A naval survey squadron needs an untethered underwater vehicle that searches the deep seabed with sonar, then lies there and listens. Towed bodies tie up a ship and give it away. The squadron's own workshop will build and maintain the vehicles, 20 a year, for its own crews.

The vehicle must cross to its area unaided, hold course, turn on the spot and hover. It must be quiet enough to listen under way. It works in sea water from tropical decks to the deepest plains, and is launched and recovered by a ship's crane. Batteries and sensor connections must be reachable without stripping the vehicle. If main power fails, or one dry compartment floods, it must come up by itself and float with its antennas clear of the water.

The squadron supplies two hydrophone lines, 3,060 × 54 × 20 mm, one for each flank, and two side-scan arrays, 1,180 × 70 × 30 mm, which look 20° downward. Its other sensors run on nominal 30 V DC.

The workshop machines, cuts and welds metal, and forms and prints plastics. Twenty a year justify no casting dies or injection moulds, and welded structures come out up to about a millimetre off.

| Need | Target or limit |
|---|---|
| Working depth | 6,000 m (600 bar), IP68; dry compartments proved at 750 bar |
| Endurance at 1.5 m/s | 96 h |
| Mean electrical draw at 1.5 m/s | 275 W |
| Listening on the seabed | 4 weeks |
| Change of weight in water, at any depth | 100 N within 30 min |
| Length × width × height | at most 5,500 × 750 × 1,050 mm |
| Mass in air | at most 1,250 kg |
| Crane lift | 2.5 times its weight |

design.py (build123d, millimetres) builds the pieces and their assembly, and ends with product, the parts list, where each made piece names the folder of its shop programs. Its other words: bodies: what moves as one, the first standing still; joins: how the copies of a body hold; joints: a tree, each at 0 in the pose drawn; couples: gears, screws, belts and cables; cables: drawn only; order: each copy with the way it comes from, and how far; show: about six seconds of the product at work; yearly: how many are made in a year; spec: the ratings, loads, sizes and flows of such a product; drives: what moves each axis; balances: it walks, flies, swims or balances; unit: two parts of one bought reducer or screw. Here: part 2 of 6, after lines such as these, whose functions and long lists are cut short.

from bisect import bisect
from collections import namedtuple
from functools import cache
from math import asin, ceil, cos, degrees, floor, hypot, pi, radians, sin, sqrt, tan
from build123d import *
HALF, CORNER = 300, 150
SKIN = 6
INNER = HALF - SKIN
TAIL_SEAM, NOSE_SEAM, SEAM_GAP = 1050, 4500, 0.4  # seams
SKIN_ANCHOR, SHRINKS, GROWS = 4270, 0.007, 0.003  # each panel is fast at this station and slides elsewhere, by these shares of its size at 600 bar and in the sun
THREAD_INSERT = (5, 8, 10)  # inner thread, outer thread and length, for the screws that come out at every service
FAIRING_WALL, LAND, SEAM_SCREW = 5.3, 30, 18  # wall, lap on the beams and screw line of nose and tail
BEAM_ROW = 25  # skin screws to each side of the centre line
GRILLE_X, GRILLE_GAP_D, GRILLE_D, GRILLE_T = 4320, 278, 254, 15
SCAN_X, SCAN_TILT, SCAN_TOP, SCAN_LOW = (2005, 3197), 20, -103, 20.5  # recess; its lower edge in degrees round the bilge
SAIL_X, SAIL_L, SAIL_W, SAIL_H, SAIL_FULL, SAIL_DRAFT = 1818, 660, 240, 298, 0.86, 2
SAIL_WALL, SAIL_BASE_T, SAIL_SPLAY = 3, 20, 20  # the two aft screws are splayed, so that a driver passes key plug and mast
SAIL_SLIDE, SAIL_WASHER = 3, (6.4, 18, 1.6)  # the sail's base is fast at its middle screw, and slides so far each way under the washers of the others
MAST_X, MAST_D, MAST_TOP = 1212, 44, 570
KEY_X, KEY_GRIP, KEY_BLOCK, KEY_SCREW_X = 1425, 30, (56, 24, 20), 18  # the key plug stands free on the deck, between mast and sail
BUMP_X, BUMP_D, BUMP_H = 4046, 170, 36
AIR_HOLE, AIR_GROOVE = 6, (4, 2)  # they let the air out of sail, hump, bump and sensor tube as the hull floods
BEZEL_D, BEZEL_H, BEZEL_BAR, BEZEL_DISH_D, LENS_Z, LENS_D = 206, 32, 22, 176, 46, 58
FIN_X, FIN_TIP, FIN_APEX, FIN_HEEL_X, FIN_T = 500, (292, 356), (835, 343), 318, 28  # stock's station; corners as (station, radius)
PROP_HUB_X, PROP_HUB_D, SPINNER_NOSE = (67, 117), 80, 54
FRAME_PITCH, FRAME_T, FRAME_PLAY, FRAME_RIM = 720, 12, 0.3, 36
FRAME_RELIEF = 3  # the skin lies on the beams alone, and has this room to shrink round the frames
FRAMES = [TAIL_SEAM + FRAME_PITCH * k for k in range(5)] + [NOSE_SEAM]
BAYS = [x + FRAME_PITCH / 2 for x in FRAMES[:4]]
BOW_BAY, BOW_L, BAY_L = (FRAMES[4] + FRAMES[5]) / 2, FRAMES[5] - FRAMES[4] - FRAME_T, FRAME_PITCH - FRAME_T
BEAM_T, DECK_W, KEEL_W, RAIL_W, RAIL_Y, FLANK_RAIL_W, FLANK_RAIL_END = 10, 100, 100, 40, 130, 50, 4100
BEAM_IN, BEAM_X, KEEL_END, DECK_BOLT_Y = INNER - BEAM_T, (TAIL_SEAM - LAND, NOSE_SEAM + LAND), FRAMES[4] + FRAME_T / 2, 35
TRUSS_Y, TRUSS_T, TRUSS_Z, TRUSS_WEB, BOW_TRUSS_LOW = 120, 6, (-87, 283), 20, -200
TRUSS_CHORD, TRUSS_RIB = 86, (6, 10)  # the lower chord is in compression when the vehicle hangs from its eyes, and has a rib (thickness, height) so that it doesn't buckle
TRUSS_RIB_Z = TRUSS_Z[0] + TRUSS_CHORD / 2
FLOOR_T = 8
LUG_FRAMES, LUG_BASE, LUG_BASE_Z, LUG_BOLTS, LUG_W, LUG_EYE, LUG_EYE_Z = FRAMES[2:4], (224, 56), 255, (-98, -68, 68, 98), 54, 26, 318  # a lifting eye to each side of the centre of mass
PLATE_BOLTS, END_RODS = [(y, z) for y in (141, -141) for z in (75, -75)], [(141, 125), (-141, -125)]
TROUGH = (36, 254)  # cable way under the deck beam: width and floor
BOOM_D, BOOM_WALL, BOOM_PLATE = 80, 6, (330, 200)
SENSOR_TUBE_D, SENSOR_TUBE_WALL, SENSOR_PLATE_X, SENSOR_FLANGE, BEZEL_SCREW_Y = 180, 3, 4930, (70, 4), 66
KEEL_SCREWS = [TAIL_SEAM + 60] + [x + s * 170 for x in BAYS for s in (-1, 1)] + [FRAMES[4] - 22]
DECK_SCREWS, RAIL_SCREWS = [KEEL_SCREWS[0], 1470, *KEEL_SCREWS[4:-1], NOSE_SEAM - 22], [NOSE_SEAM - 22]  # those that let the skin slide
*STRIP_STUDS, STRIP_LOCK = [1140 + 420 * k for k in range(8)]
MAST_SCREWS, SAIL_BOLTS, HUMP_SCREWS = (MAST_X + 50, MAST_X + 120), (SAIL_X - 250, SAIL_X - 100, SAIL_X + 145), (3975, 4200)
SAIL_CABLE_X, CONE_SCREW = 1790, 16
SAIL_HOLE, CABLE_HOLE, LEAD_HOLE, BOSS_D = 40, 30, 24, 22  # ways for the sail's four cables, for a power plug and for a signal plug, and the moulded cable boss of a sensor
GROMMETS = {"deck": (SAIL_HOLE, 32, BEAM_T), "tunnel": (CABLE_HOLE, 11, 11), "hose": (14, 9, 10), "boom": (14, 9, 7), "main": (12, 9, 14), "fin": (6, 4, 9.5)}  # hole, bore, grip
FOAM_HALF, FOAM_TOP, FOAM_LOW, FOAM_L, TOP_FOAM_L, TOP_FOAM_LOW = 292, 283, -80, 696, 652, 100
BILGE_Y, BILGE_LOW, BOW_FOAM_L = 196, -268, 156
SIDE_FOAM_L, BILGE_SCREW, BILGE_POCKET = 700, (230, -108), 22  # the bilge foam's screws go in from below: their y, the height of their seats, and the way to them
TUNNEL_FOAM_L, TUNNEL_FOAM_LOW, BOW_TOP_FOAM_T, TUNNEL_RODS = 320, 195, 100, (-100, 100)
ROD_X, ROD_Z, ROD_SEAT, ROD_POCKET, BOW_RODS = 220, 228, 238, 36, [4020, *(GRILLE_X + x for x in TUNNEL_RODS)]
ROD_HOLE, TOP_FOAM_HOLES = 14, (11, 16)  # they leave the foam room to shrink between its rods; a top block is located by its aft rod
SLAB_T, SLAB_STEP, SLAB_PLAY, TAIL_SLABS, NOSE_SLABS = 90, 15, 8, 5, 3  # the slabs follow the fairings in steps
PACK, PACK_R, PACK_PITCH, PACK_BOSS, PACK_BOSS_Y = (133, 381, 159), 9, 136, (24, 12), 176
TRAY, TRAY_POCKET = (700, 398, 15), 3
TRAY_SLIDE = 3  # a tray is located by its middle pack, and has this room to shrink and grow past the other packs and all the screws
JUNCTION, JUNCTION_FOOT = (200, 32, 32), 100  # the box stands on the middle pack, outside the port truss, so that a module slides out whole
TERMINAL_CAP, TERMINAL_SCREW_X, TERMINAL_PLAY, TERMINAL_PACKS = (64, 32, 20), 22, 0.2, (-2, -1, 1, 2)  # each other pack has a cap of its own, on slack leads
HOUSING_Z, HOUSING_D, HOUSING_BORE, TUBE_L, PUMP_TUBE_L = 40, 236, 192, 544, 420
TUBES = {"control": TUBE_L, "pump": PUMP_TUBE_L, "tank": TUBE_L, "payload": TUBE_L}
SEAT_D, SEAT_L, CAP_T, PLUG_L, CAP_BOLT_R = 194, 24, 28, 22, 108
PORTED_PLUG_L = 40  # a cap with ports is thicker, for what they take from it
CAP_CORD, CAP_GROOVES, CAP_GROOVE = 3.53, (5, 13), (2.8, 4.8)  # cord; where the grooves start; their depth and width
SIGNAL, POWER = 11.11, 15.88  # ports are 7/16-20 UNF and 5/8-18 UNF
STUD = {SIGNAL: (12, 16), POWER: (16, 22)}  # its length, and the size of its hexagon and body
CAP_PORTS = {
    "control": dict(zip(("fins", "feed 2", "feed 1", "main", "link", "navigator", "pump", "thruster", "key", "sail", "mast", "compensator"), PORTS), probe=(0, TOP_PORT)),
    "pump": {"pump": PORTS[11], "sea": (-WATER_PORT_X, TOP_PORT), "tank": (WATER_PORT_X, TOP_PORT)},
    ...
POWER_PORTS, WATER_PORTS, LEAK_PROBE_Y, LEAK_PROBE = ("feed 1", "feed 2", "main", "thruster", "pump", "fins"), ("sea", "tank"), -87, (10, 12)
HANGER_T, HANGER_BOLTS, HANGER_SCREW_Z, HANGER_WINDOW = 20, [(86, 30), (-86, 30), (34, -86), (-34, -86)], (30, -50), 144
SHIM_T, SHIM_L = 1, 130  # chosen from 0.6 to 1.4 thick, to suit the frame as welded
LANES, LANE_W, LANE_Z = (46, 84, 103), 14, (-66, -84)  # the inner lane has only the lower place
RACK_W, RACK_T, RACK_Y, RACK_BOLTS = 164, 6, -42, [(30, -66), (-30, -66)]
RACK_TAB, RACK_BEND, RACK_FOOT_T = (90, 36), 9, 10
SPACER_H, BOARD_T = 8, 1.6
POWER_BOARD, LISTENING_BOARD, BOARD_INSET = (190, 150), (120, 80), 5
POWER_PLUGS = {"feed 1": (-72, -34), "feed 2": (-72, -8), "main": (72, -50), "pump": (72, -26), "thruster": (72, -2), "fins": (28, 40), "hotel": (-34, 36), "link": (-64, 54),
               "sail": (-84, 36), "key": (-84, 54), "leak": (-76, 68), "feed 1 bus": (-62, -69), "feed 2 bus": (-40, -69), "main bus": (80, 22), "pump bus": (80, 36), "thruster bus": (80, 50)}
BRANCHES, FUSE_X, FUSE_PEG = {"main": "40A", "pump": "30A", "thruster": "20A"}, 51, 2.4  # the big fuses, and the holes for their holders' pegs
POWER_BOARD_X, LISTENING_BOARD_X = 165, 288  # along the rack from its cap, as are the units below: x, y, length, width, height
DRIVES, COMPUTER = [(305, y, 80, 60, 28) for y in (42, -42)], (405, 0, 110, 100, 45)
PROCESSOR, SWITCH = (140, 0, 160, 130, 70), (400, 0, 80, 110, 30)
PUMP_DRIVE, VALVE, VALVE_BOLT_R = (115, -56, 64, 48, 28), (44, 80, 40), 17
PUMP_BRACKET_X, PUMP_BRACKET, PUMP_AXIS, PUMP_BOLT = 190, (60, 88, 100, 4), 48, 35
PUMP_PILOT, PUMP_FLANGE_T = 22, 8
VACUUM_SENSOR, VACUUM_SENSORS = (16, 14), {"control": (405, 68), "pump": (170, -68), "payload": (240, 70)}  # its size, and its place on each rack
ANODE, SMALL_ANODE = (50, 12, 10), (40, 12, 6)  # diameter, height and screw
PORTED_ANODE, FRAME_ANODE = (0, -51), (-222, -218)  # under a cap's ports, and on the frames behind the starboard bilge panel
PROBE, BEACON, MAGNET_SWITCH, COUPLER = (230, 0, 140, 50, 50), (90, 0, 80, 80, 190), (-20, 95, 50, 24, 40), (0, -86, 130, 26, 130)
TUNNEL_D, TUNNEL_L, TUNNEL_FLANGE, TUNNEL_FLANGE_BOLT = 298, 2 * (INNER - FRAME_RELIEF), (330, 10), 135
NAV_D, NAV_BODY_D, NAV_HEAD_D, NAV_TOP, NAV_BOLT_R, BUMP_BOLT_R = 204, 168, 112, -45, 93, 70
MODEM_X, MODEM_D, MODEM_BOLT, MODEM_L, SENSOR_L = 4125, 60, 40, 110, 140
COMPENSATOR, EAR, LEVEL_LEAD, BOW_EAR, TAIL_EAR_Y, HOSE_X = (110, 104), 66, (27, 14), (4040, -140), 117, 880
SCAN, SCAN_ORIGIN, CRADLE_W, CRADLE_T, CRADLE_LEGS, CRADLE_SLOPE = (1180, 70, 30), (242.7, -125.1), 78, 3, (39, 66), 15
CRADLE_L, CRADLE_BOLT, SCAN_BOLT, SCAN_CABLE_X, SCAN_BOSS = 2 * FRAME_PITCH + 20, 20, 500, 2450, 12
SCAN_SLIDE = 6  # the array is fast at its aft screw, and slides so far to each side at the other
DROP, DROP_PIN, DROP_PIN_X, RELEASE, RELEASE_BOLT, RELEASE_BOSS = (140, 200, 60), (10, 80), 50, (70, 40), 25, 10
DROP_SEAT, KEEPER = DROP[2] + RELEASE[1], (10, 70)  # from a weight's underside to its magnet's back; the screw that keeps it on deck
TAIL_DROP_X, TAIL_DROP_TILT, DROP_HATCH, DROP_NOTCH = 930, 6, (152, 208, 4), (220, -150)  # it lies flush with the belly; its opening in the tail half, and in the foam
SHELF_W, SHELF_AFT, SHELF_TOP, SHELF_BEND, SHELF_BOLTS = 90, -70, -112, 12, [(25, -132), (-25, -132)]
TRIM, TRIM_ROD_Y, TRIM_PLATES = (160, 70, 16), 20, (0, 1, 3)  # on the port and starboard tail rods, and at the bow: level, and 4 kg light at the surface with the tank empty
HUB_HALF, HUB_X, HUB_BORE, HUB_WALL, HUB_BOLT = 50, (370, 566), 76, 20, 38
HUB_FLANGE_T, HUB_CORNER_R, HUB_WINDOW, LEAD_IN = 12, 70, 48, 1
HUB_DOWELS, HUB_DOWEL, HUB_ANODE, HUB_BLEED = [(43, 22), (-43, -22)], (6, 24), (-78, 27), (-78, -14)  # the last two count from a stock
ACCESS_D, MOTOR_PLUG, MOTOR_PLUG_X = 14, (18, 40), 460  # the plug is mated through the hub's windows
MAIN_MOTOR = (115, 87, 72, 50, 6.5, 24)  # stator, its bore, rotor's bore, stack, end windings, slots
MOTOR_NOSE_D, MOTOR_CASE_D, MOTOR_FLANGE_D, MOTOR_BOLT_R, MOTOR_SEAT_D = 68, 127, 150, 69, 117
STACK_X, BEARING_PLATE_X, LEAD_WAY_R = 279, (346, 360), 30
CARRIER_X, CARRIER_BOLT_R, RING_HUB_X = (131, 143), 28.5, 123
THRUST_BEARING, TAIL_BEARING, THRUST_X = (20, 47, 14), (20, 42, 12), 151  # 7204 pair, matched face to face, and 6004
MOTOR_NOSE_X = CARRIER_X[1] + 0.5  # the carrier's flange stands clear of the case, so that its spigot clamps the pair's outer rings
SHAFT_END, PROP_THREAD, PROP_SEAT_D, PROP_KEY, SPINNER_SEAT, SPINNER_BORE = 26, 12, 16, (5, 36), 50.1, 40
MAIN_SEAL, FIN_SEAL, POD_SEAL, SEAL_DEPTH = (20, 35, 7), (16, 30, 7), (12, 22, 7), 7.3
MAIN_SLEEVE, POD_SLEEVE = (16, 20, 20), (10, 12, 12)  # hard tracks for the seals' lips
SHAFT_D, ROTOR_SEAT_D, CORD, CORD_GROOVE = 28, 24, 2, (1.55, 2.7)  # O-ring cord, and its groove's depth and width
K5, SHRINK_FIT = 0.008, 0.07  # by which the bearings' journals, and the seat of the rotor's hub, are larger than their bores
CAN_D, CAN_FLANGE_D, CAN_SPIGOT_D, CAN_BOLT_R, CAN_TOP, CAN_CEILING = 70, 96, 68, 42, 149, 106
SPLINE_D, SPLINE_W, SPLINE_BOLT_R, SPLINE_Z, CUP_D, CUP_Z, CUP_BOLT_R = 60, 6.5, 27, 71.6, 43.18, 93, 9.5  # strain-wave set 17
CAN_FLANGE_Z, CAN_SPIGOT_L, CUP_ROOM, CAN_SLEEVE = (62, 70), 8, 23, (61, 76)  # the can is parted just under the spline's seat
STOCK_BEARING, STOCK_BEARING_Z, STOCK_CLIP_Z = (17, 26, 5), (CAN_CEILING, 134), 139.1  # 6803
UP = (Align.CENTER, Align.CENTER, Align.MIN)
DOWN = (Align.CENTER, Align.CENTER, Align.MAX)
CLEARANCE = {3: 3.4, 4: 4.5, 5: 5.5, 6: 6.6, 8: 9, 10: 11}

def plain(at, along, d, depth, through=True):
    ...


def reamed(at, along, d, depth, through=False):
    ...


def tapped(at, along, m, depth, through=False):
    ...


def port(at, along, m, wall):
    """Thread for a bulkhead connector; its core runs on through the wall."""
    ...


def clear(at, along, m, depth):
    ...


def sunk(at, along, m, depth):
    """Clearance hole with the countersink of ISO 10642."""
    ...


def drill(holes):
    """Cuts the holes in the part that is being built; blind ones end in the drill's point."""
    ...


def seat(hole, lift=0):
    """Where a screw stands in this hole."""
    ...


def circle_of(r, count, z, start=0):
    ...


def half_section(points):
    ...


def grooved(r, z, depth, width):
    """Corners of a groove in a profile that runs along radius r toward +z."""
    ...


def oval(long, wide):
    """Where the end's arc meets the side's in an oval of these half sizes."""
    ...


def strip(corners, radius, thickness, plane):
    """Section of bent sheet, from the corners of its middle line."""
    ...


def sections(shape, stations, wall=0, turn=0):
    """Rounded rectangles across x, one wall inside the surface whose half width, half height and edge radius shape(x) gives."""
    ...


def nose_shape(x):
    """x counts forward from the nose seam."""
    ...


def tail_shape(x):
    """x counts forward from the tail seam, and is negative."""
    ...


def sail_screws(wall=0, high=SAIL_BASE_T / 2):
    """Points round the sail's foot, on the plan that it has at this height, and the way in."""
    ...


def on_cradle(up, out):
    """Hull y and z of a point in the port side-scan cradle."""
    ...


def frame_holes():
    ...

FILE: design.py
@cache
def make_cross_frame():
    size, post, notch = 2 * (INNER - FRAME_RELIEF), TRUSS_Y - 8, CRADLE_W / 2 + CRADLE_T + FRAME_PLAY
    with BuildPart() as frame:
        with BuildSketch(Plane.XY.offset(-FRAME_T / 2)):
            RectangleRounded(size, size, CORNER - SKIN - FRAME_RELIEF)
            with BuildSketch(mode=Mode.SUBTRACT) as windows:
                RectangleRounded(size - 2 * FRAME_RIM, size - 2 * FRAME_RIM, CORNER - SKIN - FRAME_RELIEF - FRAME_RIM)
                with Locations((0, 180)):
                    Rectangle(2 * post + 100, 460, mode=Mode.SUBTRACT)
                with Locations((0, -105)):
                    Rectangle(size, 110, mode=Mode.SUBTRACT)
                with Locations((240, -200), (-240, -200)):
                    Rectangle(110, 120, mode=Mode.SUBTRACT)
                with Locations((0, 56)):
                    Rectangle(2 * post, 336)
                fillet(windows.vertices().filter_by(lambda v: abs(v.X) < 190 and abs(v.Y) < 235 or -60 < v.Y < -40), 12)
            for y, z, wide, high in [(0, INNER, DECK_W + 0.4, 2 * BEAM_T), (0, INNER, TROUGH[0], 2 * (INNER - TROUGH[1])), (0, -INNER, KEEL_W + 0.4, 2 * BEAM_T),
                                     *((s * RAIL_Y, -INNER, RAIL_W + 0.4, 2 * BEAM_T) for s in (1, -1)), *((s * INNER, 0, 2 * BEAM_T, FLANK_RAIL_W + 0.4) for s in (1, -1))]:
                with Locations((y, z)):
                    Rectangle(wide, high, mode=Mode.SUBTRACT)
            corners = [on_cradle(notch, -CRADLE_T), on_cradle(notch, 120), on_cradle(-notch - 123 * tan(radians(CRADLE_SLOPE)), 120), on_cradle(-notch, -CRADLE_T)]
            for s in (1, -1):
                Polygon(*[(s * y, z) for y, z in corners[::-s]], align=None, mode=Mode.SUBTRACT)
        extrude(amount=FRAME_T)
        drill(frame_holes())
    return frame.part


def lifting_lug_holes():
    return [clear((y, LUG_BASE_Z, FRAME_T), (0, 0, -1), 10, FRAME_T) for y in LUG_BOLTS]


@cache
def make_lifting_lug():
    """Bolted to a cross frame, in its axes; the eye stands above the deck and takes a shackle of 3.25 t."""
    with BuildPart() as lug:
        with BuildSketch() as plate:
            with Locations((0, LUG_BASE_Z)):
                RectangleRounded(*LUG_BASE, 8)
            with Locations((0, (LUG_BASE_Z + LUG_EYE_Z) / 2)):
                SlotCenterToCenter(LUG_EYE_Z - LUG_BASE_Z, LUG_W, rotation=90)
            fillet(plate.vertices().filter_by(lambda v: abs(v.X) < LUG_W and abs(v.Y - LUG_BASE_Z - LUG_BASE[1] / 2) < 1), 3)
            with Locations((0, LUG_EYE_Z)):
                Circle(LUG_EYE / 2, mode=Mode.SUBTRACT)
        extrude(amount=FRAME_T)
        drill(lifting_lug_holes())
    return lug.part


def hanger_x(tube):
    return tube / 2 + CAP_T + HANGER_T / 2


def truss_holes(tube):
    return [sunk((s * hanger_x(tube), HOUSING_Z + z, TRUSS_T), (0, 0, -1), 6, TRUSS_T) for s in (1, -1) for z in HANGER_SCREW_Z]


@cache
def make_truss(tube):
    """Warren truss of a bay whose housing has a tube of this length; y is the height, z points outboard."""
    end, low, high = hanger_x(tube) - 22, TRUSS_Z[0] + TRUSS_CHORD, ROD_Z - 18
    with BuildPart() as truss:
        with BuildSketch():
            with Locations((0, sum(TRUSS_Z) / 2)):
                Rectangle(BAY_L, TRUSS_Z[1] - TRUSS_Z[0])
            with BuildSketch(mode=Mode.SUBTRACT) as windows:
                with Locations((0, (low + high) / 2)):
                    Rectangle(2 * end, high - low)
                for k in range(4):
                    with Locations(((k - 1.5) * end / 2, (low + high) / 2)):
                        Rectangle(TRUSS_WEB, 2 * (high - low), rotation=(-1) ** (k + 1) * degrees(asin(end / 2 / hypot(end / 2, high - low))), mode=Mode.SUBTRACT)
                fillet(windows.vertices(), 12)
            with Locations((ROD_X, ROD_Z), (-ROD_X, ROD_Z)):
                Circle(CLEARANCE[10] / 2, mode=Mode.SUBTRACT)
        extrude(amount=TRUSS_T)
        drill(truss_holes(tube))
    return truss.part


@cache
def make_truss_rib():
    """Stands on edge along the outside of a truss's lower chord."""
    with BuildPart() as rib:
        Box(BAY_L, *TRUSS_RIB, align=UP)
    return rib.part


def square_of(half, z, x=0, y=0):
    return [(x + a * half, y + b * half, z) for a, b in ((1, 1), (-1, 1), (-1, -1), (1, -1))]


def bow_truss_holes():
    spots = square_of(TUNNEL_FLANGE_BOLT, TRUSS_T, GRILLE_X - BOW_BAY) + [(BOW_EAR[0] - BOW_BAY + s * EAR, BOW_EAR[1], TRUSS_T) for s in (1, -1)]
    return [tapped(at, (0, 0, -1), 5, TRUSS_T, True) for at in spots]


@cache
def make_bow_truss():
    with BuildPart() as truss:
        with BuildSketch():
            with Locations((0, (TRUSS_Z[1] + BOW_TRUSS_LOW) / 2)):
                Rectangle(BOW_L, TRUSS_Z[1] - BOW_TRUSS_LOW)
            with Locations((GRILLE_X - BOW_BAY, 0)):
                Circle(TUNNEL_D / 2 + 0.8, mode=Mode.SUBTRACT)
            with Locations((-158, 66)):
                RectangleRounded(170, 260, 20, mode=Mode.SUBTRACT)
            with Locations(*[(x - BOW_BAY, ROD_Z) for x in BOW_RODS]):
                Circle(CLEARANCE[10] / 2, mode=Mode.SUBTRACT)
            with Locations((BOW_EAR[0] - BOW_BAY, BOW_EAR[1] + LEVEL_LEAD[0])):
                Circle(LEAD_HOLE / 2, mode=Mode.SUBTRACT)
        extrude(amount=TRUSS_T)
        drill(bow_truss_holes())
    return truss.part


def release_seat_holes(x):
    """For a release magnet's screws, and for its weight's pins."""
    screws = [clear((x, s * RELEASE_BOLT, FLOOR_T), (0, 0, -1), 6, FLOOR_T) for s in (1, -1)]
    return screws + [plain((x + s * DROP_PIN_X, 0, FLOOR_T), (0, 0, -1), DROP_PIN[0], FLOOR_T) for s in (1, -1)]


def floor_holes():
    navigator = [clear((BUMP_X - BOW_BAY + x, y, z), (0, 0, -1), 6, FLOOR_T) for x, y, z in circle_of(NAV_BOLT_R, 4, FLOOR_T, 45)]
    return navigator + release_seat_holes(GRILLE_X - BOW_BAY)


@cache
def make_bow_floor():
    with BuildPart() as plate:
        Box(BOW_L, 2 * TRUSS_Y, FLOOR_T, align=UP)
        with Locations((BUMP_X - BOW_BAY, 0)):
            Hole(NAV_BODY_D / 2 + 0.3)
        with Locations((GRILLE_X - BOW_BAY, 0)):
            Hole(LEAD_HOLE / 2)
        drill(floor_holes())
    return plate.part


TAIL_DROP = Pos(TAIL_DROP_X, 0, -round(tail_shape(TAIL_DROP_X - TAIL_SEAM)[1])) * Rot(0, TAIL_DROP_TILT, 0)


def on_shelf(x, y, z):
    """A point of the hull in the axes of the drop shelf, whose origin is the back of its magnet."""
    return ((TAIL_DROP * Pos(0, 0, DROP_SEAT)).inverse() * Pos(x, y, z)).position


def shelf_line():
    top, t = on_shelf(TAIL_SEAM - (FRAME_T + FLOOR_T) / 2, 0, SHELF_TOP), FLOOR_T / 2
    return [(SHELF_AFT, t), (top.X + (top.Z - t) * tan(radians(TAIL_DROP_TILT)), t), (top.X, top.Z)]


def shelf_holes():
    face, forward = TAIL_SEAM - FRAME_T / 2 - FLOOR_T, on_shelf(1, 0, 0) - on_shelf(0, 0, 0)
    return release_seat_holes(0) + [sunk(on_shelf(face, y, z), forward, 8, FLOOR_T) for y, z in SHELF_BOLTS]


@cache
def make_drop_shelf():
    """Carries the tail's drop weight from the first frame."""
    with BuildPart() as shelf:
        extrude(strip(shelf_line(), SHELF_BEND, FLOOR_T, Plane.XZ), SHELF_W / 2, both=True)
        Hole(LEAD_HOLE / 2)
        drill(shelf_holes())
    return shelf.part


def feet(unit, z):
    """The two fixing points of a bought unit (x, y, length, width, height)."""
    x, y, long = unit[:3]
    return [(x + s * (long / 2 - 12), y, z) for s in (1, -1)]


END_SCREWS = [TAIL_SEAM - SEAM_SCREW, NOSE_SEAM + SEAM_SCREW]
PACKS_X = [x + PACK_PITCH * k for x in BAYS for k in range(-2, 3)]


def beam_taps(stations, across, m):
    return [tapped((x, y, BEAM_T), (0, 0, -1), m, BEAM_T, True) for x in stations for y in across]


def deck_beam_holes():
    bolts = [sunk((x, s * DECK_BOLT_Y, BEAM_T), (0, 0, -1), 6, BEAM_T) for x in FRAMES for s in (1, -1)]
    bolts += [sunk((KEY_X + s * KEY_SCREW_X, 0, BEAM_T), (0, 0, -1), 5, BEAM_T) for s in (1, -1)]
    skin = beam_taps([*DECK_SCREWS, SKIN_ANCHOR, *END_SCREWS], (BEAM_ROW, -BEAM_ROW), 5)
    return bolts + skin + beam_taps([MODEM_X], (MODEM_BOLT, -MODEM_BOLT), 5) + beam_taps(MAST_SCREWS + SAIL_BOLTS + HUMP_SCREWS, [0], 6)


def keel_holes():
    return beam_taps(KEEL_SCREWS + END_SCREWS[:1], (BEAM_ROW, -BEAM_ROW), THREAD_INSERT[1])


def tray_rail_holes():
    return [sunk((x, 0, BEAM_T), (0, 0, -1), 6, BEAM_T) for x in PACKS_X] + beam_taps([SKIN_ANCHOR, *RAIL_SCREWS, END_SCREWS[1]], [0], THREAD_INSERT[1])


def flank_rail_holes():
    bolts = [sunk((x, 0, BEAM_T), (0, 0, -1), 6, BEAM_T) for x in FRAMES[:5]]
    return bolts + beam_taps([*STRIP_STUDS, STRIP_LOCK], [0], 6) + beam_taps(END_SCREWS[:1], [0], 5)


def flat_bar(end, wide, holes):
    """A longeron at its stations; z points out of the hull."""
    with BuildPart() as bar:
        with Locations((BEAM_X[0], 0)):
            Box(end - BEAM_X[0], wide, BEAM_T, align=(Align.MIN, Align.CENTER, Align.MIN))
        drill(holes)
    return bar.part


@cache
def make_deck_beam():
    with BuildPart() as beam:
        add(flat_bar(BEAM_X[1], DECK_W, deck_beam_holes()))
        for x, d in ((MAST_X, LEAD_HOLE), (KEY_X, STUD[SIGNAL][1] + 1), (SAIL_CABLE_X, SAIL_HOLE), (MODEM_X, MODEM_D + 2)):
            with Locations((x, 0)):
                Hole(d / 2)
        with BuildSketch():
            with Locations(*[(x + FRAME_T, 0) for x in LUG_FRAMES]):
                RectangleRounded(FRAME_T + 2, LUG_W + 6, 2)
        extrude(amount=BEAM_T, mode=Mode.SUBTRACT)
    return beam.part


@cache
def make_keel():
    return flat_bar(KEEL_END, KEEL_W, keel_holes())


@cache
def make_tray_rail():
    return flat_bar(BEAM_X[1], RAIL_W, tray_rail_holes())


@cache
def make_flank_rail():
    return flat_bar(FLANK_RAIL_END, FLANK_RAIL_W, flank_rail_holes())


def boom_plate_holes():
    ears = [tapped((-TAIL_EAR_Y, s * EAR, FRAME_T), (0, 0, -1), 5, FRAME_T, True) for s in (1, -1)]
    return [sunk((y, z, FRAME_T), (0, 0, -1), 10, FRAME_T) for y, z in PLATE_BOLTS] + ears


@cache
def make_boom_plate():
    """Foot of the tail boom, and of the sensor tube."""
    with BuildPart() as plate:
        with BuildSketch():
            RectangleRounded(*BOOM_PLATE, 20)
            Circle(BOOM_D / 2 - BOOM_WALL, mode=Mode.SUBTRACT)
            with PolarLocations(HUB_BOLT * sqrt(2), 4):
                Circle(ACCESS_D / 2, mode=Mode.SUBTRACT)  # the hub's screws and their driver pass here
            with Locations((LEVEL_LEAD[0] - TAIL_EAR_Y, 0)):
                Circle(LEAD_HOLE / 2, mode=Mode.SUBTRACT)
        extrude(amount=FRAME_T)
        drill(boom_plate_holes())
    return plate.part


BOOM_L, SENSOR_TUBE_L = TAIL_SEAM - 1.5 * FRAME_T - HUB_X[1] - FRAME_T, SENSOR_PLATE_X - FLOOR_T - NOSE_SEAM - 1.5 * FRAME_T


def boom_holes():
    return [plain((-BOOM_D / 2, 0, TAIL_SEAM - 1.5 * FRAME_T - HOSE_X), (1, 0, 0), GROMMETS["boom"][0], 2 * BOOM_WALL)]


@cache
def make_boom():
    with BuildPart() as boom:
        Cylinder(BOOM_D / 2, BOOM_L, align=UP)
        Hole(BOOM_D / 2 - BOOM_WALL)
        drill(boom_holes())
    return boom.part


def boom_flange_holes():
    return [clear(at, (0, 0, -1), 8, FRAME_T) for at in square_of(HUB_BOLT, FRAME_T)] + [reamed((*at, FRAME_T), (0, 0, -1), HUB_DOWEL[0] + 0.1, FRAME_T, True) for at in HUB_DOWELS]


@cache
def make_boom_flange():
    with BuildPart() as flange:
        with BuildSketch():
            RectangleRounded(2 * HUB_HALF, 2 * HUB_HALF, 10)
            Circle(BOOM_D / 2 - BOOM_WALL, mode=Mode.SUBTRACT)
        extrude(amount=FRAME_T)
        drill(boom_flange_holes())
    return flange.part


def sensor_tube_holes():
    """Vent and drain, halfway between the nose's foam and the sensors' plate."""
    z = (NOSE_SLABS * SLAB_T + SENSOR_TUBE_L) / 2
    return [plain((0, s * SENSOR_TUBE_D / 2, z), (0, -s, 0), AIR_HOLE, 2 * SENSOR_TUBE_WALL) for s in (1, -1)]


@cache
def make_sensor_tube():
    with BuildPart() as tube:
        Cylinder(SENSOR_TUBE_D / 2, SENSOR_TUBE_L, align=UP)
        Hole(SENSOR_TUBE_D / 2 - SENSOR_TUBE_WALL)
        drill(sensor_tube_holes())
    return tube.part


def sensor_plate_holes():
    return [tapped((s * BEZEL_SCREW_Y, 0, FLOOR_T), (0, 0, -1), 6, FLOOR_T, True) for s in (1, -1)]


@cache
def make_sensor_plate():
    with BuildPart() as plate:
        Cylinder(SENSOR_TUBE_D / 2, FLOOR_T, align=UP)
        with Locations((0, LENS_Z), (0, -LENS_Z)):
            Hole(LENS_D / 2 + 0.3)
        drill(sensor_plate_holes())
    return plate.part


def sail_base_holes():
    rim = [tapped(at, way, 4, 14) for at, way in sail_screws(SAIL_WALL + 0.2, SAIL_BASE_T)]
    units = [sunk(at, (0, 0, 1), 4, SAIL_BASE_T) for unit in (BEACON, MAGNET_SWITCH, COUPLER, PROBE) for at in feet(unit, 0)]
    return rim + units + [clear((SAIL_BOLTS[1] - SAIL_X, 0, SAIL_BASE_T), (0, 0, -1), 6, SAIL_BASE_T)]


def sail_base_slots():
    with BuildSketch() as slots:
        with Locations(*[(x - SAIL_X, 0) for x in SAIL_BOLTS[::2]]):
            SlotCenterToCenter(2 * SAIL_SLIDE, CLEARANCE[6])
    return slots.sketch


def sail_base_outline():
    """An oval of four arcs that touches the sail at its screws."""
    (long, _, _), (_, wide, _) = (at for at, _ in sail_screws(SAIL_WALL + 0.2, SAIL_BASE_T)[:2])
    x, y = oval(long, wide)
    with BuildSketch() as plan:
        with BuildLine():
            for s in (1, -1):
                ThreePointArc((s * x, y), (s * long, 0), (s * x, -y))
                ThreePointArc((x, s * y), (0, s * wide), (-x, s * y))
        make_face()
        with Locations((SAIL_CABLE_X - SAIL_X, 0)):
            Circle(SAIL_HOLE / 2, mode=Mode.SUBTRACT)
    return plan.sketch


@cache
def make_sail_base():
    with BuildPart() as base:
        extrude(sail_base_outline(), SAIL_BASE_T)
        extrude(sail_base_slots(), SAIL_BASE_T, mode=Mode.SUBTRACT)
        drill(sail_base_holes())
    return base.part


# Side-scan cradle: y runs up the tilted face, z out of it

SCAN_OFFSET = sum(SCAN_X) / 2 - FRAMES[2]


def cradle_line():
    slope, t = radians(CRADLE_SLOPE), CRADLE_T / 2
    heel = -CRADLE_W / 2 - t * tan(pi / 4 - slope / 2)
    return [(CRADLE_W / 2 + t, CRADLE_LEGS[0]), (CRADLE_W / 2 + t, -t), (heel, -t), (heel - CRADLE_LEGS[1] * sin(slope), CRADLE_LEGS[1] * cos(slope) - t)]


def cradle_holes():
    """Each hole has its twin, so that one cradle serves both sides."""
    frames = [clear((s * FRAME_PITCH, u * CRADLE_BOLT, 0), (0, 0, -1), 6, CRADLE_T) for s in (1, -1) for u in (1, -1)]
    array = [clear((s * (SCAN_OFFSET - SCAN_BOLT), 0, -CRADLE_T), (0, 0, 1), 6, CRADLE_T) for s in (1, -1)]
    return frames + array


def cradle_openings():
    """For the array's sliding screw and for its cable's boss."""
    with BuildSketch() as openings:
        for x, wide, play in ((SCAN_OFFSET + SCAN_BOLT, CLEARANCE[6], SCAN_SLIDE), (SCAN_CABLE_X - FRAMES[2], LEAD_HOLE, SCAN_SLIDE / 2)):
            with Locations((x, 0), (-x, 0)):
                SlotCenterToCenter(2 * play, wide)
    return openings.sketch


@cache
def make_cradle():
    with BuildPart() as cradle:
        extrude(strip(cradle_line(), CRADLE_T, CRADLE_T, Plane.YZ), CRADLE_L / 2, both=True)
        extrude(cradle_openings(), -CRADLE_T, mode=Mode.SUBTRACT)
        drill(cradle_holes())
    return cradle.part


@cache
def make_cradle_wall():
    """Closes an end of the recess; x runs up the tilted face."""
    half, slope, leg = CRADLE_W / 2, radians(CRADLE_SLOPE), CRADLE_LEGS[1] - 2
    with BuildPart() as wall:
        with BuildSketch() as plate:
            with BuildLine():
                toe = (-half - leg * sin(slope), leg * cos(slope))
                Polyline(toe, (-half, 0), (half, 0), (half, CRADLE_LEGS[0]))
                ThreePointArc((half, CRADLE_LEGS[0]), (-5, 54), toe)
            make_face()
            chamfer(plate.vertices().group_by(Axis.Y)[0], 4)
        extrude(amount=CRADLE_T / 2, both=True)
    return wall.part



FOAM_IN, TOP_FOAM_HALF = TRUSS_Y + TRUSS_T, TRUSS_Y - 2 * FRAME_PLAY


def flank_foam_section(low):
    """x is the height, y counts outboard from the truss."""
    with BuildSketch() as section:
        with Locations((0, -FOAM_IN)):
            RectangleRounded(2 * FOAM_HALF, 2 * FOAM_HALF, CORNER - HALF + FOAM_HALF)
        with Locations((low, 0)):
            Rectangle(FOAM_TOP - low, HALF, align=Align.MIN, mode=Mode.INTERSECT)
        with Locations((0, FOAM_HALF - FOAM_IN)):
            Rectangle(FLANK_RAIL_W + 4, 2 * (FOAM_HALF - BEAM_IN + 2), mode=Mode.SUBTRACT)
        with Locations((FOAM_LOW, 0)):
            Rectangle(HALF, 2 * (BILGE_Y - FOAM_IN), align=(Align.MAX, Align.CENTER), mode=Mode.SUBTRACT)
        with Locations((TRUSS_RIB_Z, 0)):
            Rectangle(TRUSS_RIB[0] + 12, 2 * (TRUSS_RIB[1] + 2), mode=Mode.SUBTRACT)  # for the truss's rib, its welds and the foam's shrinking
    return section.sketch


def flank_foam_holes(rods):
    return [plain((x, ROD_Z, ROD_SEAT - FOAM_IN), (0, 0, -1), ROD_HOLE, ROD_SEAT - FOAM_IN) for x in rods]


def flank_foam(long, low, rods):
    with BuildPart() as block:
        extrude(Plane.YZ * flank_foam_section(low), long / 2, both=True)
        with Locations(*[(x, ROD_Z, ROD_SEAT - FOAM_IN) for x in rods]):
            Cylinder(ROD_POCKET / 2, HALF, align=UP, mode=Mode.SUBTRACT)
        drill(flank_foam_holes(rods))
    return block.part


@cache
def make_side_foam():
    return flank_foam(SIDE_FOAM_L, FOAM_LOW, (ROD_X, -ROD_X))


@cache
def make_deep_foam():
    return flank_foam(FOAM_L, BILGE_LOW, (ROD_X, -ROD_X))


def parted_foam_holes():
    """For the inserts that the bilge foam hangs on."""
    return [plain((x, FOAM_LOW, BILGE_SCREW[0] - FOAM_IN), (0, 1, 0), 7, 13, False) for x in (ROD_X, -ROD_X)]


@cache
def make_parted_foam():
    """Port foam of an end bay, above the packs."""
    with BuildPart() as block:
        add(make_side_foam())
        drill(parted_foam_holes())
    return block.part


def bilge_foam_section():
    """In the axes of the flank foam's section."""
    with BuildSketch() as section:
        with Locations((0, -FOAM_IN)):
            RectangleRounded(2 * FOAM_HALF, 2 * FOAM_HALF, CORNER - HALF + FOAM_HALF)
        with Locations((BILGE_LOW, BILGE_Y - FOAM_IN)):
            Rectangle(FOAM_LOW - BILGE_LOW, HALF, align=Align.MIN, mode=Mode.INTERSECT)
    return section.sketch


def bilge_foam_holes():
    y, z = BILGE_SCREW
    return [clear((x, z, y - FOAM_IN), (0, 1, 0), 6, FOAM_LOW - z) for x in (ROD_X, -ROD_X)]


@cache
def make_bilge_foam():
    """Comes off to port, so that the end bay's battery module can follow."""
    with BuildPart() as block:
        extrude(Plane.YZ * bilge_foam_section(), FOAM_L / 2, both=True)
        with Locations(*map(seat, bilge_foam_holes())):
            Cylinder(BILGE_POCKET / 2, HALF, align=UP, mode=Mode.SUBTRACT)
        drill(bilge_foam_holes())
    return block.part


@cache
def make_bow_foam():
    return flank_foam(BOW_FOAM_L, FOAM_LOW, [0])


@cache
def make_tunnel_foam():
    return flank_foam(TUNNEL_FOAM_L, TUNNEL_FOAM_LOW, TUNNEL_RODS)


def bow_top_foam_holes():
    return [plain((x, u * TOP_FOAM_HALF, ROD_Z - FOAM_TOP + BOW_TOP_FOAM_T), (0, -u, 0), d, TRUSS_Y) for x, d in zip(TUNNEL_RODS, TOP_FOAM_HOLES) for u in (1, -1)]


@cache
def make_bow_top_foam():
    with BuildPart() as block:
        Box(TUNNEL_FOAM_L, 2 * TOP_FOAM_HALF, BOW_TOP_FOAM_T, align=UP)
        drill(bow_top_foam_holes())
    return block.part


def top_foam_section():
    with BuildSketch() as section:
        with Locations((0, TOP_FOAM_LOW)):
            Rectangle(2 * TOP_FOAM_HALF, FOAM_TOP - TOP_FOAM_LOW, align=(Align.CENTER, Align.MIN))
        with Locations((0, HOUSING_Z)):
            Circle(HOUSING_D / 2 + 4, mode=Mode.SUBTRACT)
        with Locations((0, TROUGH[1])):
            Rectangle(TROUGH[0], HALF, align=(Align.CENTER, Align.MIN), mode=Mode.SUBTRACT)
    return section.sketch


def top_foam_holes():
    return [plain((s * ROD_X, u * TOP_FOAM_HALF, ROD_Z), (0, -u, 0), d, TRUSS_Y) for s, d in zip((-1, 1), TOP_FOAM_HOLES) for u in (1, -1)]


@cache
def make_top_foam():
    with BuildPart() as block:
        extrude(Plane.YZ * top_foam_section(), TOP_FOAM_L / 2, both=True)
        drill(top_foam_holes())
    return block.part

@cache
def slab_outline(way, k, high):
    """Slab k in the nose (way 1) or tail (-1), as large as the fairing allows at this height over its foot."""
    size = sections(nose_shape if way > 0 else tail_shape, [way * (1.5 * FRAME_T + SLAB_T * k + high)], SLAB_PLAY)[0]
    wide, tall = (min(int(v / 2), FOAM_TOP) for v in tuple(size.bounding_box().size)[1:])
    spare = min(tuple(size.bounding_box().size)[1:]) / 2 - FOAM_TOP
    with BuildSketch() as slab:
        RectangleRounded(2 * wide, 2 * tall, ceil(size.edges().filter_by(GeomType.CIRCLE)[0].radius - max(spare, 0)))
        Circle(SENSOR_TUBE_D / 2 + 6 if way > 0 else HUB_HALF * sqrt(2), mode=Mode.SUBTRACT)
        if way < 0 and k < 2:
            with Locations((20 - HALF, 0)):
                RectangleRounded(2 * HALF, 2 * EAR + 36, 50, mode=Mode.SUBTRACT)  # open to port, for the compensator
            fillet(slab.vertices().filter_by(lambda v: v.X > 0 and hypot(v.X, v.Y) < 2 * HUB_HALF), 12)
            with Locations((0, DROP_NOTCH[1])):
                RectangleRounded(DROP_NOTCH[0], HALF, 12, align=(Align.CENTER, Align.MAX), mode=Mode.SUBTRACT)  # for the drop weight and its shelf
    return slab.sketch


SLAB_STEPS = range(SLAB_STEP, SLAB_T + 1, SLAB_STEP)


def slab_holes(way):
    return [plain((way * y, z, SLAB_T), (0, 0, -1), ROD_HOLE, SLAB_T) for y, z in END_RODS]


@cache
def make_slab(way, k):
    with BuildPart() as slab:
        for high in SLAB_STEPS:
            extrude(Pos(0, 0, high) * slab_outline(way, k, high), SLAB_STEP, dir=(0, 0, -1))
        drill(slab_holes(way))
    return slab.part


# Batteries


def tray_holes():
    return [plain((PACK_PITCH * k, s * RAIL_Y, TRAY[2] - TRAY_POCKET), (0, 0, -1), 6 + 2 * TRAY_SLIDE, TRAY[2] - TRAY_POCKET) for k in range(-2, 3) for s in (1, -1)]


def tray_pockets():
    """One for the middle pack, and one for the two packs to each side of it."""
    long, wide = PACK[0] + 0.6, PACK[1] + 0.6
    with BuildSketch() as pockets:
        RectangleRounded(long, wide, PACK_R)
        with GridLocations(3 * PACK_PITCH + TRAY_SLIDE, 1, 2, 1):
            RectangleRounded(long + PACK_PITCH + TRAY_SLIDE, wide, PACK_R)
    return pockets.sketch


@cache
def make_tray():
    with BuildPart() as tray:
        with BuildSketch():
            RectangleRounded(*TRAY[:2], 12)
        extrude(amount=TRAY[2])
        extrude(Plane.XY.offset(TRAY[2]) * tray_pockets(), -TRAY_POCKET, mode=Mode.SUBTRACT)
        drill(tray_holes())
    return tray.part


def pack_holes():
    return [tapped((0, s * RAIL_Y, 0), (0, 0, 1), 6, 16) for s in (1, -1)] + [tapped((s * TERMINAL_SCREW_X, PACK_BOSS_Y, PACK[2]), (0, 0, -1), 6, 18) for s in (1, -1)]


@cache
def make_pack():
    with BuildPart() as pack:
        for z, high, step in ((0, PACK[2] - 14, 0), (PACK[2] - 14, 2, 1.5), (PACK[2] - 12, 12, 0)):  # shell, gasket and lid
            with BuildSketch(Plane.XY.offset(z)):
                RectangleRounded(PACK[0] - 2 * step, PACK[1] - 2 * step, PACK_R)
            extrude(amount=high)
        with Locations((0, PACK_BOSS_Y, PACK[2])):
            Cylinder(PACK_BOSS[0] / 2, PACK_BOSS[1], align=UP)
        drill(pack_holes())
    return pack.part


def terminal_holes(high=TERMINAL_CAP[2]):
    return [sunk((s * TERMINAL_SCREW_X, 0, high), (0, 0, -1), 6, high) for s in (1, -1)]


def terminal_block(long, high):
    """Sits over one pack's terminal, and is screwed to that pack alone."""
    with BuildPart() as block:
        Box(long, TERMINAL_CAP[1], high, align=UP)
        fillet(block.edges().filter_by(Axis.Z), 4)
        Cylinder(PACK_BOSS[0] / 2 + TERMINAL_PLAY, PACK_BOSS[1] + TERMINAL_PLAY, align=UP, mode=Mode.SUBTRACT)
        drill(terminal_holes(high))
    return block.part


@cache
def make_terminal_cap():
    return terminal_block(TERMINAL_CAP[0], TERMINAL_CAP[2])


def junction_holes():
    """The aft and the forward port."""
    long, wide, high = JUNCTION
    return [port((s * long / 2, -(TERMINAL_CAP[1] + wide) / 2, high / 2), (-s, 0, 0), POWER, STUD[POWER][0] + 2) for s in (-1, 1)]


@cache
def make_junction_box():
    """A foot on the middle pack's terminal, and a head for fuse and contactor."""
    with BuildPart() as box:
        add(terminal_block(JUNCTION_FOOT, JUNCTION[2]))
        with Locations((0, -(TERMINAL_CAP[1] + JUNCTION[1]) / 2)):
            Box(*JUNCTION, align=UP)
        drill(junction_holes())
    return box.part


# Ballast


def drop_holes():
    """For the two pins, and for the keeper screw."""
    return [plain((s * DROP_PIN_X, 0, DROP[2]), (0, 0, -1), DROP_PIN[0] + 3, DROP[2]) for s in (1, -1)] + [sunk((0, 0, 0), (0, 0, 1), KEEPER[0], DROP[2])]


@cache
def make_drop_weight():
    with BuildPart() as weight:
        Box(*DROP, align=UP)
        drill(drop_holes())
    return weight.part


def trim_holes():
    return [clear((s * EAR, 0, TRIM[2]), (0, 0, -1), 5, TRIM[2]) for s in (1, -1)] + [clear((0, TRIM_ROD_Y, TRIM[2]), (0, 0, -1), 10, TRIM[2])]


@cache
def make_trim_weight():
    with BuildPart() as weight:
        with BuildSketch():
            RectangleRounded(*TRIM[:2], 25)
        extrude(amount=TRIM[2])
        drill(trim_holes())
    return weight.part


# Pressure housings. z is the axis, y is up


def turned(profile, holes=()):
    with BuildPart() as piece:
        revolve(half_section(profile), Axis.Z)
        drill(holes)
    return piece.part


def tube_profile(long):
    end = [(HOUSING_BORE / 2, long / 2 - SEAT_L - 1), (SEAT_D / 2, long / 2 - SEAT_L), (SEAT_D / 2, long / 2 - 3), (SEAT_D / 2 + 1, long / 2), (HOUSING_D / 2, long / 2, 1)]
    return end + [(p[0], -p[1], *p[2:]) for p in end[::-1]]


def tube_holes(long):
    return [tapped(at, (0, 0, -s), 6, 14) for s in (1, -1) for at in circle_of(CAP_BOLT_R, 6, s * long / 2)]


@cache
def make_housing_tube(long):
    return turned(tube_profile(long), tube_holes(long))


def cap_profile(load):
    r, boss = SEAT_D / 2 - 0.04, HOUSING_BORE / 2 - 1  # H8/f7
    grooves = [p for z in CAP_GROOVES[::-1] for p in grooved(r, -z - CAP_GROOVE[1], *CAP_GROOVE)]
    inside = [(0, -PLUG_L)] if load == "blind" else [(0, -PORTED_PLUG_L), (boss, -PORTED_PLUG_L, 1), (boss, -PLUG_L)]
    return [*inside, (r, -PLUG_L, 1), *grooves, (r, 0), (HOUSING_D / 2, 0), (HOUSING_D / 2, CAP_T, 1), (0, CAP_T)]


def cap_holes(load):
    """Each cap has an anode, and the blind one the port that the housing is pumped down by; ports for water are tapped from both sides."""
    down, up, plug = (0, 0, -1), (0, 0, 1), PLUG_L if load == "blind" else PORTED_PLUG_L
    holes = [clear(at, down, 6, CAP_T) for at in circle_of(CAP_BOLT_R, 6, CAP_T)] + [tapped((x, y, CAP_T), down, 8, 15) for x, y in HANGER_BOLTS]
    holes += [port((*at, CAP_T), down, POWER if name in POWER_PORTS else SIGNAL, CAP_T + plug) for name, at in CAP_PORTS[load].items()]
    holes += [tapped((*at, -plug), up, SIGNAL, STUD[SIGNAL][0] + 2) for name, at in CAP_PORTS[load].items() if name in WATER_PORTS]
    if load in RACK_LOADS:
        holes += [tapped((x, y, -plug), up, 5, 12) for x, y in RACK_BOLTS] + [tapped((0, LEAK_PROBE_Y, -plug), up, 4, 10)]
    return holes + [tapped((*((0, 0) if load == "blind" else PORTED_ANODE), CAP_T), down, SMALL_ANODE[2], 10)]


@cache
def make_cap(load):
    return turned(cap_profile(load), cap_holes(load))


def hanger_outline():
    """Carries one end of a housing between the trusses; its combs hold the cables."""
    low = LANE_Z[1] - HOUSING_Z - 11
    with BuildSketch() as plate:
        with Locations((0, low)):
            Rectangle(2 * (TRUSS_Y - SHIM_T), TOP_FOAM_LOW - HOUSING_Z - 12 - low, align=(Align.CENTER, Align.MIN))
        Circle(HANGER_WINDOW / 2, mode=Mode.SUBTRACT)
        with Locations((0, HANGER_WINDOW / 2)):
            Rectangle(HANGER_WINDOW, HANGER_WINDOW, mode=Mode.SUBTRACT)
        for y, z in zip(LANES, (LANE_Z[1], LANE_Z[0], LANE_Z[0])):
            with Locations((y, low), (-y, low)):
                SlotCenterToCenter(2 * (z - HOUSING_Z - low), LANE_W, rotation=90, mode=Mode.SUBTRACT)
    return plate.sketch


def hanger_holes():
    down = (0, 0, -1)
    heads = [plain(at, down, 12, HANGER_T) for at in circle_of(CAP_BOLT_R, 6, HANGER_T) if at[1] < 1]
    return heads + [clear((x, y, HANGER_T), down, 8, HANGER_T) for x, y in HANGER_BOLTS] + [tapped((s * (TRUSS_Y - SHIM_T), y, HANGER_T / 2), (-s, 0, 0), 6, 17) for s in (1, -1) for y in HANGER_SCREW_Z]


@cache
def make_hanger():
    with BuildPart() as hanger:
        extrude(hanger_outline(), HANGER_T)
        drill(hanger_holes())
    return hanger.part


@cache
def make_shim():
    with BuildPart() as shim:
        with BuildSketch():
            with Locations((0, sum(HANGER_SCREW_Z) / 2)):
                RectangleRounded(HANGER_T, SHIM_L, 3)
            with Locations(*[(0, z) for z in HANGER_SCREW_Z]):
                Circle(4, mode=Mode.SUBTRACT)
        extrude(amount=SHIM_T)
    return shim.part


def board_bolts(size, x=0, z=0):
    rows = (-1, 0, 1) if size[0] > 150 else (-1, 1)
    return [(x + a * (size[0] / 2 - BOARD_INSET), b * (size[1] / 2 - BOARD_INSET), z) for a in rows for b in rows]


RACK_LOADS = {"control": ((POWER_BOARD, POWER_BOARD_X), [*DRIVES, COMPUTER]), "pump": (None, [PUMP_DRIVE, (PUMP_BRACKET_X, 0, PUMP_BRACKET[0] - 6)]),
              "payload": ((LISTENING_BOARD, LISTENING_BOARD_X), [PROCESSOR, SWITCH])}
RACK_L = {load: TUBES[load] - PORTED_PLUG_L - PLUG_L - RACK_FOOT_T - 6 for load in RACK_LOADS}


def rack_line(load):
    t = RACK_T / 2
    return [(t, -RACK_TAB[1]), (t, -t), (RACK_L[load] - t, -t), (RACK_L[load] - t, -RACK_TAB[1])]


def rack_holes(load):
    board, units = RACK_LOADS[load]
    tabs = [clear((x, y, z - RACK_Y), (s, 0, 0), 5, RACK_T) for x, s in ((RACK_T, -1), (RACK_L[load] - RACK_T, 1)) for y, z in RACK_BOLTS]
    taps = [tapped(at, (0, 0, -1), 3, RACK_T, True) for at in (board_bolts(*board) if board else [])] + [tapped((*VACUUM_SENSORS[load], 0), (0, 0, -1), 4, RACK_T, True)]
    return tabs + [clear(at, (0, 0, 1), 4, RACK_T) for unit in units for at in feet(unit, -RACK_T)] + taps


@cache
def make_rack(load):
    """x runs from the cap, which it hangs on and sheds its heat to; its top is z = 0."""
    with BuildPart() as rack:
        extrude(strip(rack_line(load), RACK_BEND, RACK_T, Plane.XZ), RACK_TAB[0] / 2, both=True)
        with Locations((RACK_L[load] / 2, 0, 0)):
            Box(RACK_L[load] - 8 * RACK_T, RACK_W, RACK_T, align=DOWN)
        drill(rack_holes(load))
    return rack.part


def rack_foot_holes():
    return [tapped((x, y, RACK_FOOT_T), (0, 0, -1), 5, RACK_FOOT_T, True) for x, y in RACK_BOLTS]


@cache
def make_rack_foot():
    """Steadies the rack's free end in the bore."""
    with BuildPart() as foot:
        Cylinder(HOUSING_BORE / 2 - 0.4, RACK_FOOT_T, align=UP)
        with Locations((0, 18)):
            Hole(62)
        drill(rack_foot_holes())
    return foot.part


def board(size, bolts, ways=()):
    with BuildPart() as bare:
        with BuildSketch():
            RectangleRounded(*size, 3) if size[1] else Circle(size[0] / 2)
        extrude(amount=BOARD_T)
        with Locations(*bolts):
            Hole(1.6)
        for x, y, d in ways:
            with Locations((x, y)):
                Hole(d / 2)
    return bare.part


@cache
def make_power_board():
    return board(POWER_BOARD, board_bolts(POWER_BOARD), [(FUSE_X, POWER_PLUGS[name][1], FUSE_PEG) for name in BRANCHES])


@cache
def make_listening_board():
    return board(LISTENING_BOARD, board_bolts(LISTENING_BOARD))


def pump_bracket_holes():
    long, _, _, t = PUMP_BRACKET
    faces = [hole for s in (1, -1) for hole in [reamed((s * long / 2, 0, PUMP_AXIS), (-s, 0, 0), PUMP_PILOT, t, True),
                                                *(tapped((s * long / 2, u * PUMP_BOLT, PUMP_AXIS + v * PUMP_BOLT), (-s, 0, 0), 4, t, True) for u in (1, -1) for v in (1, -1))]]
    return faces + [tapped(at, (0, 0, 1), 4, t, True) for at in feet((0, 0, long - 6), 0)]


@cache
def make_pump_bracket():
    """A length of rectangular tube, with the motor on one wall and the pump on the other."""
    long, wide, high, t = PUMP_BRACKET
    with BuildPart() as bracket:
        with BuildSketch(Plane.XZ):
            with Locations((0, high / 2)):
                Rectangle(long, high)
                Rectangle(long - 2 * t, high - 2 * t, mode=Mode.SUBTRACT)
        extrude(amount=wide / 2, both=True)
        drill(pump_bracket_holes())
    return bracket.part


# Main drive; z is the station


def hub_profile():
    (aft, fore), spigot, r = HUB_X, BEARING_PLATE_X[1], MOTOR_SEAT_D / 2 - 0.03
    return [(HUB_BORE / 2, spigot, 1), (r, spigot, 1), *grooved(r, spigot + 3.5, *CORD_GROOVE), (r, aft), (MOTOR_FLANGE_D / 2, aft), (MOTOR_FLANGE_D / 2, aft + HUB_FLANGE_T),
            (HUB_CORNER_R, aft + HUB_FLANGE_T), (HUB_CORNER_R, fore, 1), (0, fore), (0, fore - HUB_WALL), (HUB_BORE / 2, fore - HUB_WALL)]


HUB_FACES = [Rot(0, 0, 90 * k) * Location(Plane((HUB_HALF, 0, FIN_X), x_dir=(0, 0, 1), z_dir=(1, 0, 0))) for k in range(4)]
HUB_PORTS = circle_of(19, 3, HUB_X[1], -45)


def hub_face_holes():
    """Alike on all four faces: for an actuator and an anode."""
    spots = [(at, 5, 12) for at in circle_of(CAN_BOLT_R, 4, 0, 45)] + [(HUB_ANODE, SMALL_ANODE[2], 10)]
    return [tapped((face * Pos(at)).position, -Plane(face).z_dir, m, deep) for face in HUB_FACES for at, m, deep in spots]


def hub_bleed_holes():
    """The oil is filled through the lower one and bled through the upper."""
    return [port((face * Pos(HUB_BLEED)).position, -Plane(face).z_dir, SIGNAL, HUB_WALL) for face in HUB_FACES[::2]]


def hub_end_holes():
    down = (0, 0, -1)
    holes = [tapped(at, (0, 0, 1), 5, HUB_FLANGE_T, True) for at in circle_of(MOTOR_BOLT_R, 8, HUB_X[0], 22.5)]
    holes += [tapped(at, down, 8, 15) for at in square_of(HUB_BOLT, HUB_X[1])] + [reamed((*at, HUB_X[1]), down, HUB_DOWEL[0] - 0.02, HUB_DOWEL[1] / 2) for at in HUB_DOWELS]
    return holes + [port(at, down, m, HUB_WALL + 2) for at, m in zip(HUB_PORTS, (SIGNAL, POWER, POWER))]


@cache
def make_tail_hub():
    """Carries the four actuators and closes the main motor; all share its oil."""
    with BuildPart() as hub:
        revolve(half_section(hub_profile()), Axis.Z)
        with Locations(*HUB_FACES):
            with Locations((HUB_X[0] + HUB_FLANGE_T - FIN_X, 0, 0)):
                Box(HUB_X[1], MOTOR_FLANGE_D, HUB_HALF, align=(Align.MIN, Align.CENTER, Align.MIN), mode=Mode.SUBTRACT)
            Cylinder(CAN_SPIGOT_D / 2, CAN_SPIGOT_L + 0.5, align=DOWN, mode=Mode.SUBTRACT)
            Cone(CAN_SPIGOT_D / 2, CAN_SPIGOT_D / 2 + LEAD_IN, LEAD_IN, align=DOWN, mode=Mode.SUBTRACT)
            Cylinder(HUB_WINDOW / 2, HUB_HALF - HUB_WINDOW / 2 - 1, align=DOWN, mode=Mode.SUBTRACT)
        drill(hub_face_holes() + hub_bleed_holes() + hub_end_holes())
    return hub.part


def motor_case_profile():
    nose, seat, stator, flange = MOTOR_NOSE_X, THRUST_BEARING[1] / 2, MAIN_MOTOR[0] / 2 + 0.025, BEARING_PLATE_X[1]
    shoulder, floor = THRUST_X + 2 * THRUST_BEARING[2], STACK_X - 10
    return [(seat, nose, 1), (MOTOR_NOSE_D / 2, nose, 0.5), (MOTOR_NOSE_D / 2, floor - 25), (MOTOR_CASE_D / 2, floor - 8), (MOTOR_CASE_D / 2, flange), (MOTOR_FLANGE_D / 2, flange),
            (MOTOR_FLANGE_D / 2, HUB_X[0]), (MOTOR_SEAT_D / 2, HUB_X[0], 1), (MOTOR_SEAT_D / 2, BEARING_PLATE_X[0]), (stator, BEARING_PLATE_X[0]), (stator, STACK_X), (stator - 1.8, STACK_X),
            (stator - 1.8, floor), (seat - 3.5, floor), (seat - 3.5, shoulder), (seat, shoulder)]


def motor_case_holes():
    flange = [clear(at, (0, 0, 1), 5, HUB_X[0] - BEARING_PLATE_X[1]) for at in circle_of(MOTOR_BOLT_R, 8, BEARING_PLATE_X[1], 22.5)]
    return flange + [tapped(at, (0, 0, 1), 4, 12) for at in circle_of(CARRIER_BOLT_R, 8, MOTOR_NOSE_X)]


@cache
def make_motor_case():
    return turned(motor_case_profile(), motor_case_holes())


def carrier_profile():
    (aft, fore), r, seal = CARRIER_X, THRUST_BEARING[1] / 2 - 0.02, MAIN_SEAL[1] / 2
    return [(seal, aft, 0.5), (MOTOR_NOSE_D / 2, aft, 0.5), (MOTOR_NOSE_D / 2, fore), (r, fore), *grooved(r, fore + 2.5, *CORD_GROOVE), (r, THRUST_X, 0.5), (r - 3.5, THRUST_X),
            (r - 3.5, fore - 2), (12, fore - 2), (12, aft + SEAL_DEPTH), (seal, aft + SEAL_DEPTH)]


def carrier_holes():
    t = CARRIER_X[1] - CARRIER_X[0]
    return [(clear if k % 2 else sunk)(at, (0, 0, 1), 4, t) for k, at in enumerate(circle_of(CARRIER_BOLT_R, 8, CARRIER_X[0]))]


@cache
def make_seal_carrier():
    return turned(carrier_profile(), carrier_holes())


def bearing_plate_profile():
    (aft, fore), r, bore = BEARING_PLATE_X, MOTOR_SEAT_D / 2 - 0.03, TAIL_BEARING[1] / 2
    return [(bore, aft, 0.5), (r, aft, 0.3), (r, fore, 0.5), (bore, fore, 0.5)]


def bearing_plate_holes():
    return [plain(at, (0, 0, -1), GROMMETS["main"][0], BEARING_PLATE_X[1] - BEARING_PLATE_X[0]) for at in circle_of(LEAD_WAY_R, 4, BEARING_PLATE_X[1], -45)]  # leads and oil


@cache
def make_bearing_plate():
    return turned(bearing_plate_profile(), bearing_plate_holes())


ROTOR_HUB_X = (STACK_X - 5, STACK_X + MAIN_MOTOR[3] + 2)
TAIL_BEARING_X, MAIN_SLEEVE_X = BEARING_PLATE_X[1] - TAIL_BEARING[2] - 1, PROP_HUB_X[1] + 3


def shaft_profile():
    thread, seat, journal, step = PROP_THREAD / 2, PROP_SEAT_D / 2 - 0.02, (THRUST_BEARING[0] + K5) / 2, PROP_HUB_X[0] + 4
    shoulder, rotor, thrust = THRUST_X + 2 * THRUST_BEARING[2], (ROTOR_SEAT_D + SHRINK_FIT) / 2, MAIN_SLEEVE_X + MAIN_SLEEVE[2]
    return [(0, SHAFT_END), (thread, SHAFT_END, 1.2), *grooved(thread, step - 3.5, 1.3, 3.5)[:3], (seat, step, 0.5), (seat, thrust), (journal, thrust, 0.5),
            *grooved(journal, THRUST_X - 1.3, 0.5, 1.3), (journal, shoulder), (SHAFT_D / 2, shoulder), (SHAFT_D / 2, ROTOR_HUB_X[0]), (rotor, ROTOR_HUB_X[0]), (rotor, ROTOR_HUB_X[1]),
            (rotor - 0.3, ROTOR_HUB_X[1] + 2), (rotor - 0.3, TAIL_BEARING_X), (journal, TAIL_BEARING_X), (journal, BEARING_PLATE_X[1], 0.5), (0, BEARING_PLATE_X[1])]


def keyed(profile, d, key, z):
    """A shaft with the seat of a DIN 6885 key toward +x."""
    with BuildPart() as shaft:
        revolve(half_section(profile), Axis.Z)
        with BuildSketch(Plane((d / 2 - 0.6 * key[0], 0, z), x_dir=(0, 0, 1), z_dir=(1, 0, 0))):
            SlotOverall(key[1], key[0])
        extrude(amount=key[0], mode=Mode.SUBTRACT)
    return shaft.part


@cache
def make_propeller_shaft():
    return keyed(shaft_profile(), PROP_SEAT_D, PROP_KEY, sum(PROP_HUB_X) / 2)


def rotor_hub_profile():
    (aft, fore), r, bore = ROTOR_HUB_X, MAIN_MOTOR[2] / 2 - 0.015, ROTOR_SEAT_D / 2
    return [(bore, aft, 0.5), (r + 2, aft), (r + 2, aft + 3), (r, aft + 3), (r, fore, 0.5), (bore, fore, 0.5)]


@cache
def make_rotor_hub():
    return turned(rotor_hub_profile())


# Fin actuator


def can_spigot(z):
    """Corners of a spigot with its O-ring's groove, up to the shoulder at z."""
    r = CAN_SPIGOT_D / 2 - 0.03
    return [(r, z - CAN_SPIGOT_L, 0.8), *grooved(r, z - 5, *CORD_GROOVE), (r, z)]


def can_profile():
    (low, high), r, seal, bearing = CAN_FLANGE_Z, CAN_D / 2, FIN_SEAL[1] / 2, STOCK_BEARING[1] / 2
    lower, upper = STOCK_BEARING_Z[0] + STOCK_BEARING[2], STOCK_BEARING_Z[1]
    return [(SPLINE_D / 2, low - CAN_SPIGOT_L, 0.5), *can_spigot(low), (CAN_FLANGE_D / 2, low), (CAN_FLANGE_D / 2, high, 0.5), (r, high), (r, SPLINE_Z + 13), (r - 8, SPLINE_Z + 21),
            (r - 8, CAN_CEILING + 10), (seal + 4, CAN_CEILING + 18), (seal + 4, CAN_TOP, 2.5), (seal, CAN_TOP, 0.5), (seal, CAN_TOP - SEAL_DEPTH), (bearing, CAN_TOP - SEAL_DEPTH, 0.3),
            (bearing, upper), (bearing - 1.5, upper), (bearing - 1.5, lower), (bearing, lower), (bearing, CAN_CEILING, 0.3), (CUP_ROOM, CAN_CEILING), (CUP_ROOM, SPLINE_Z), (SPLINE_D / 2, SPLINE_Z)]
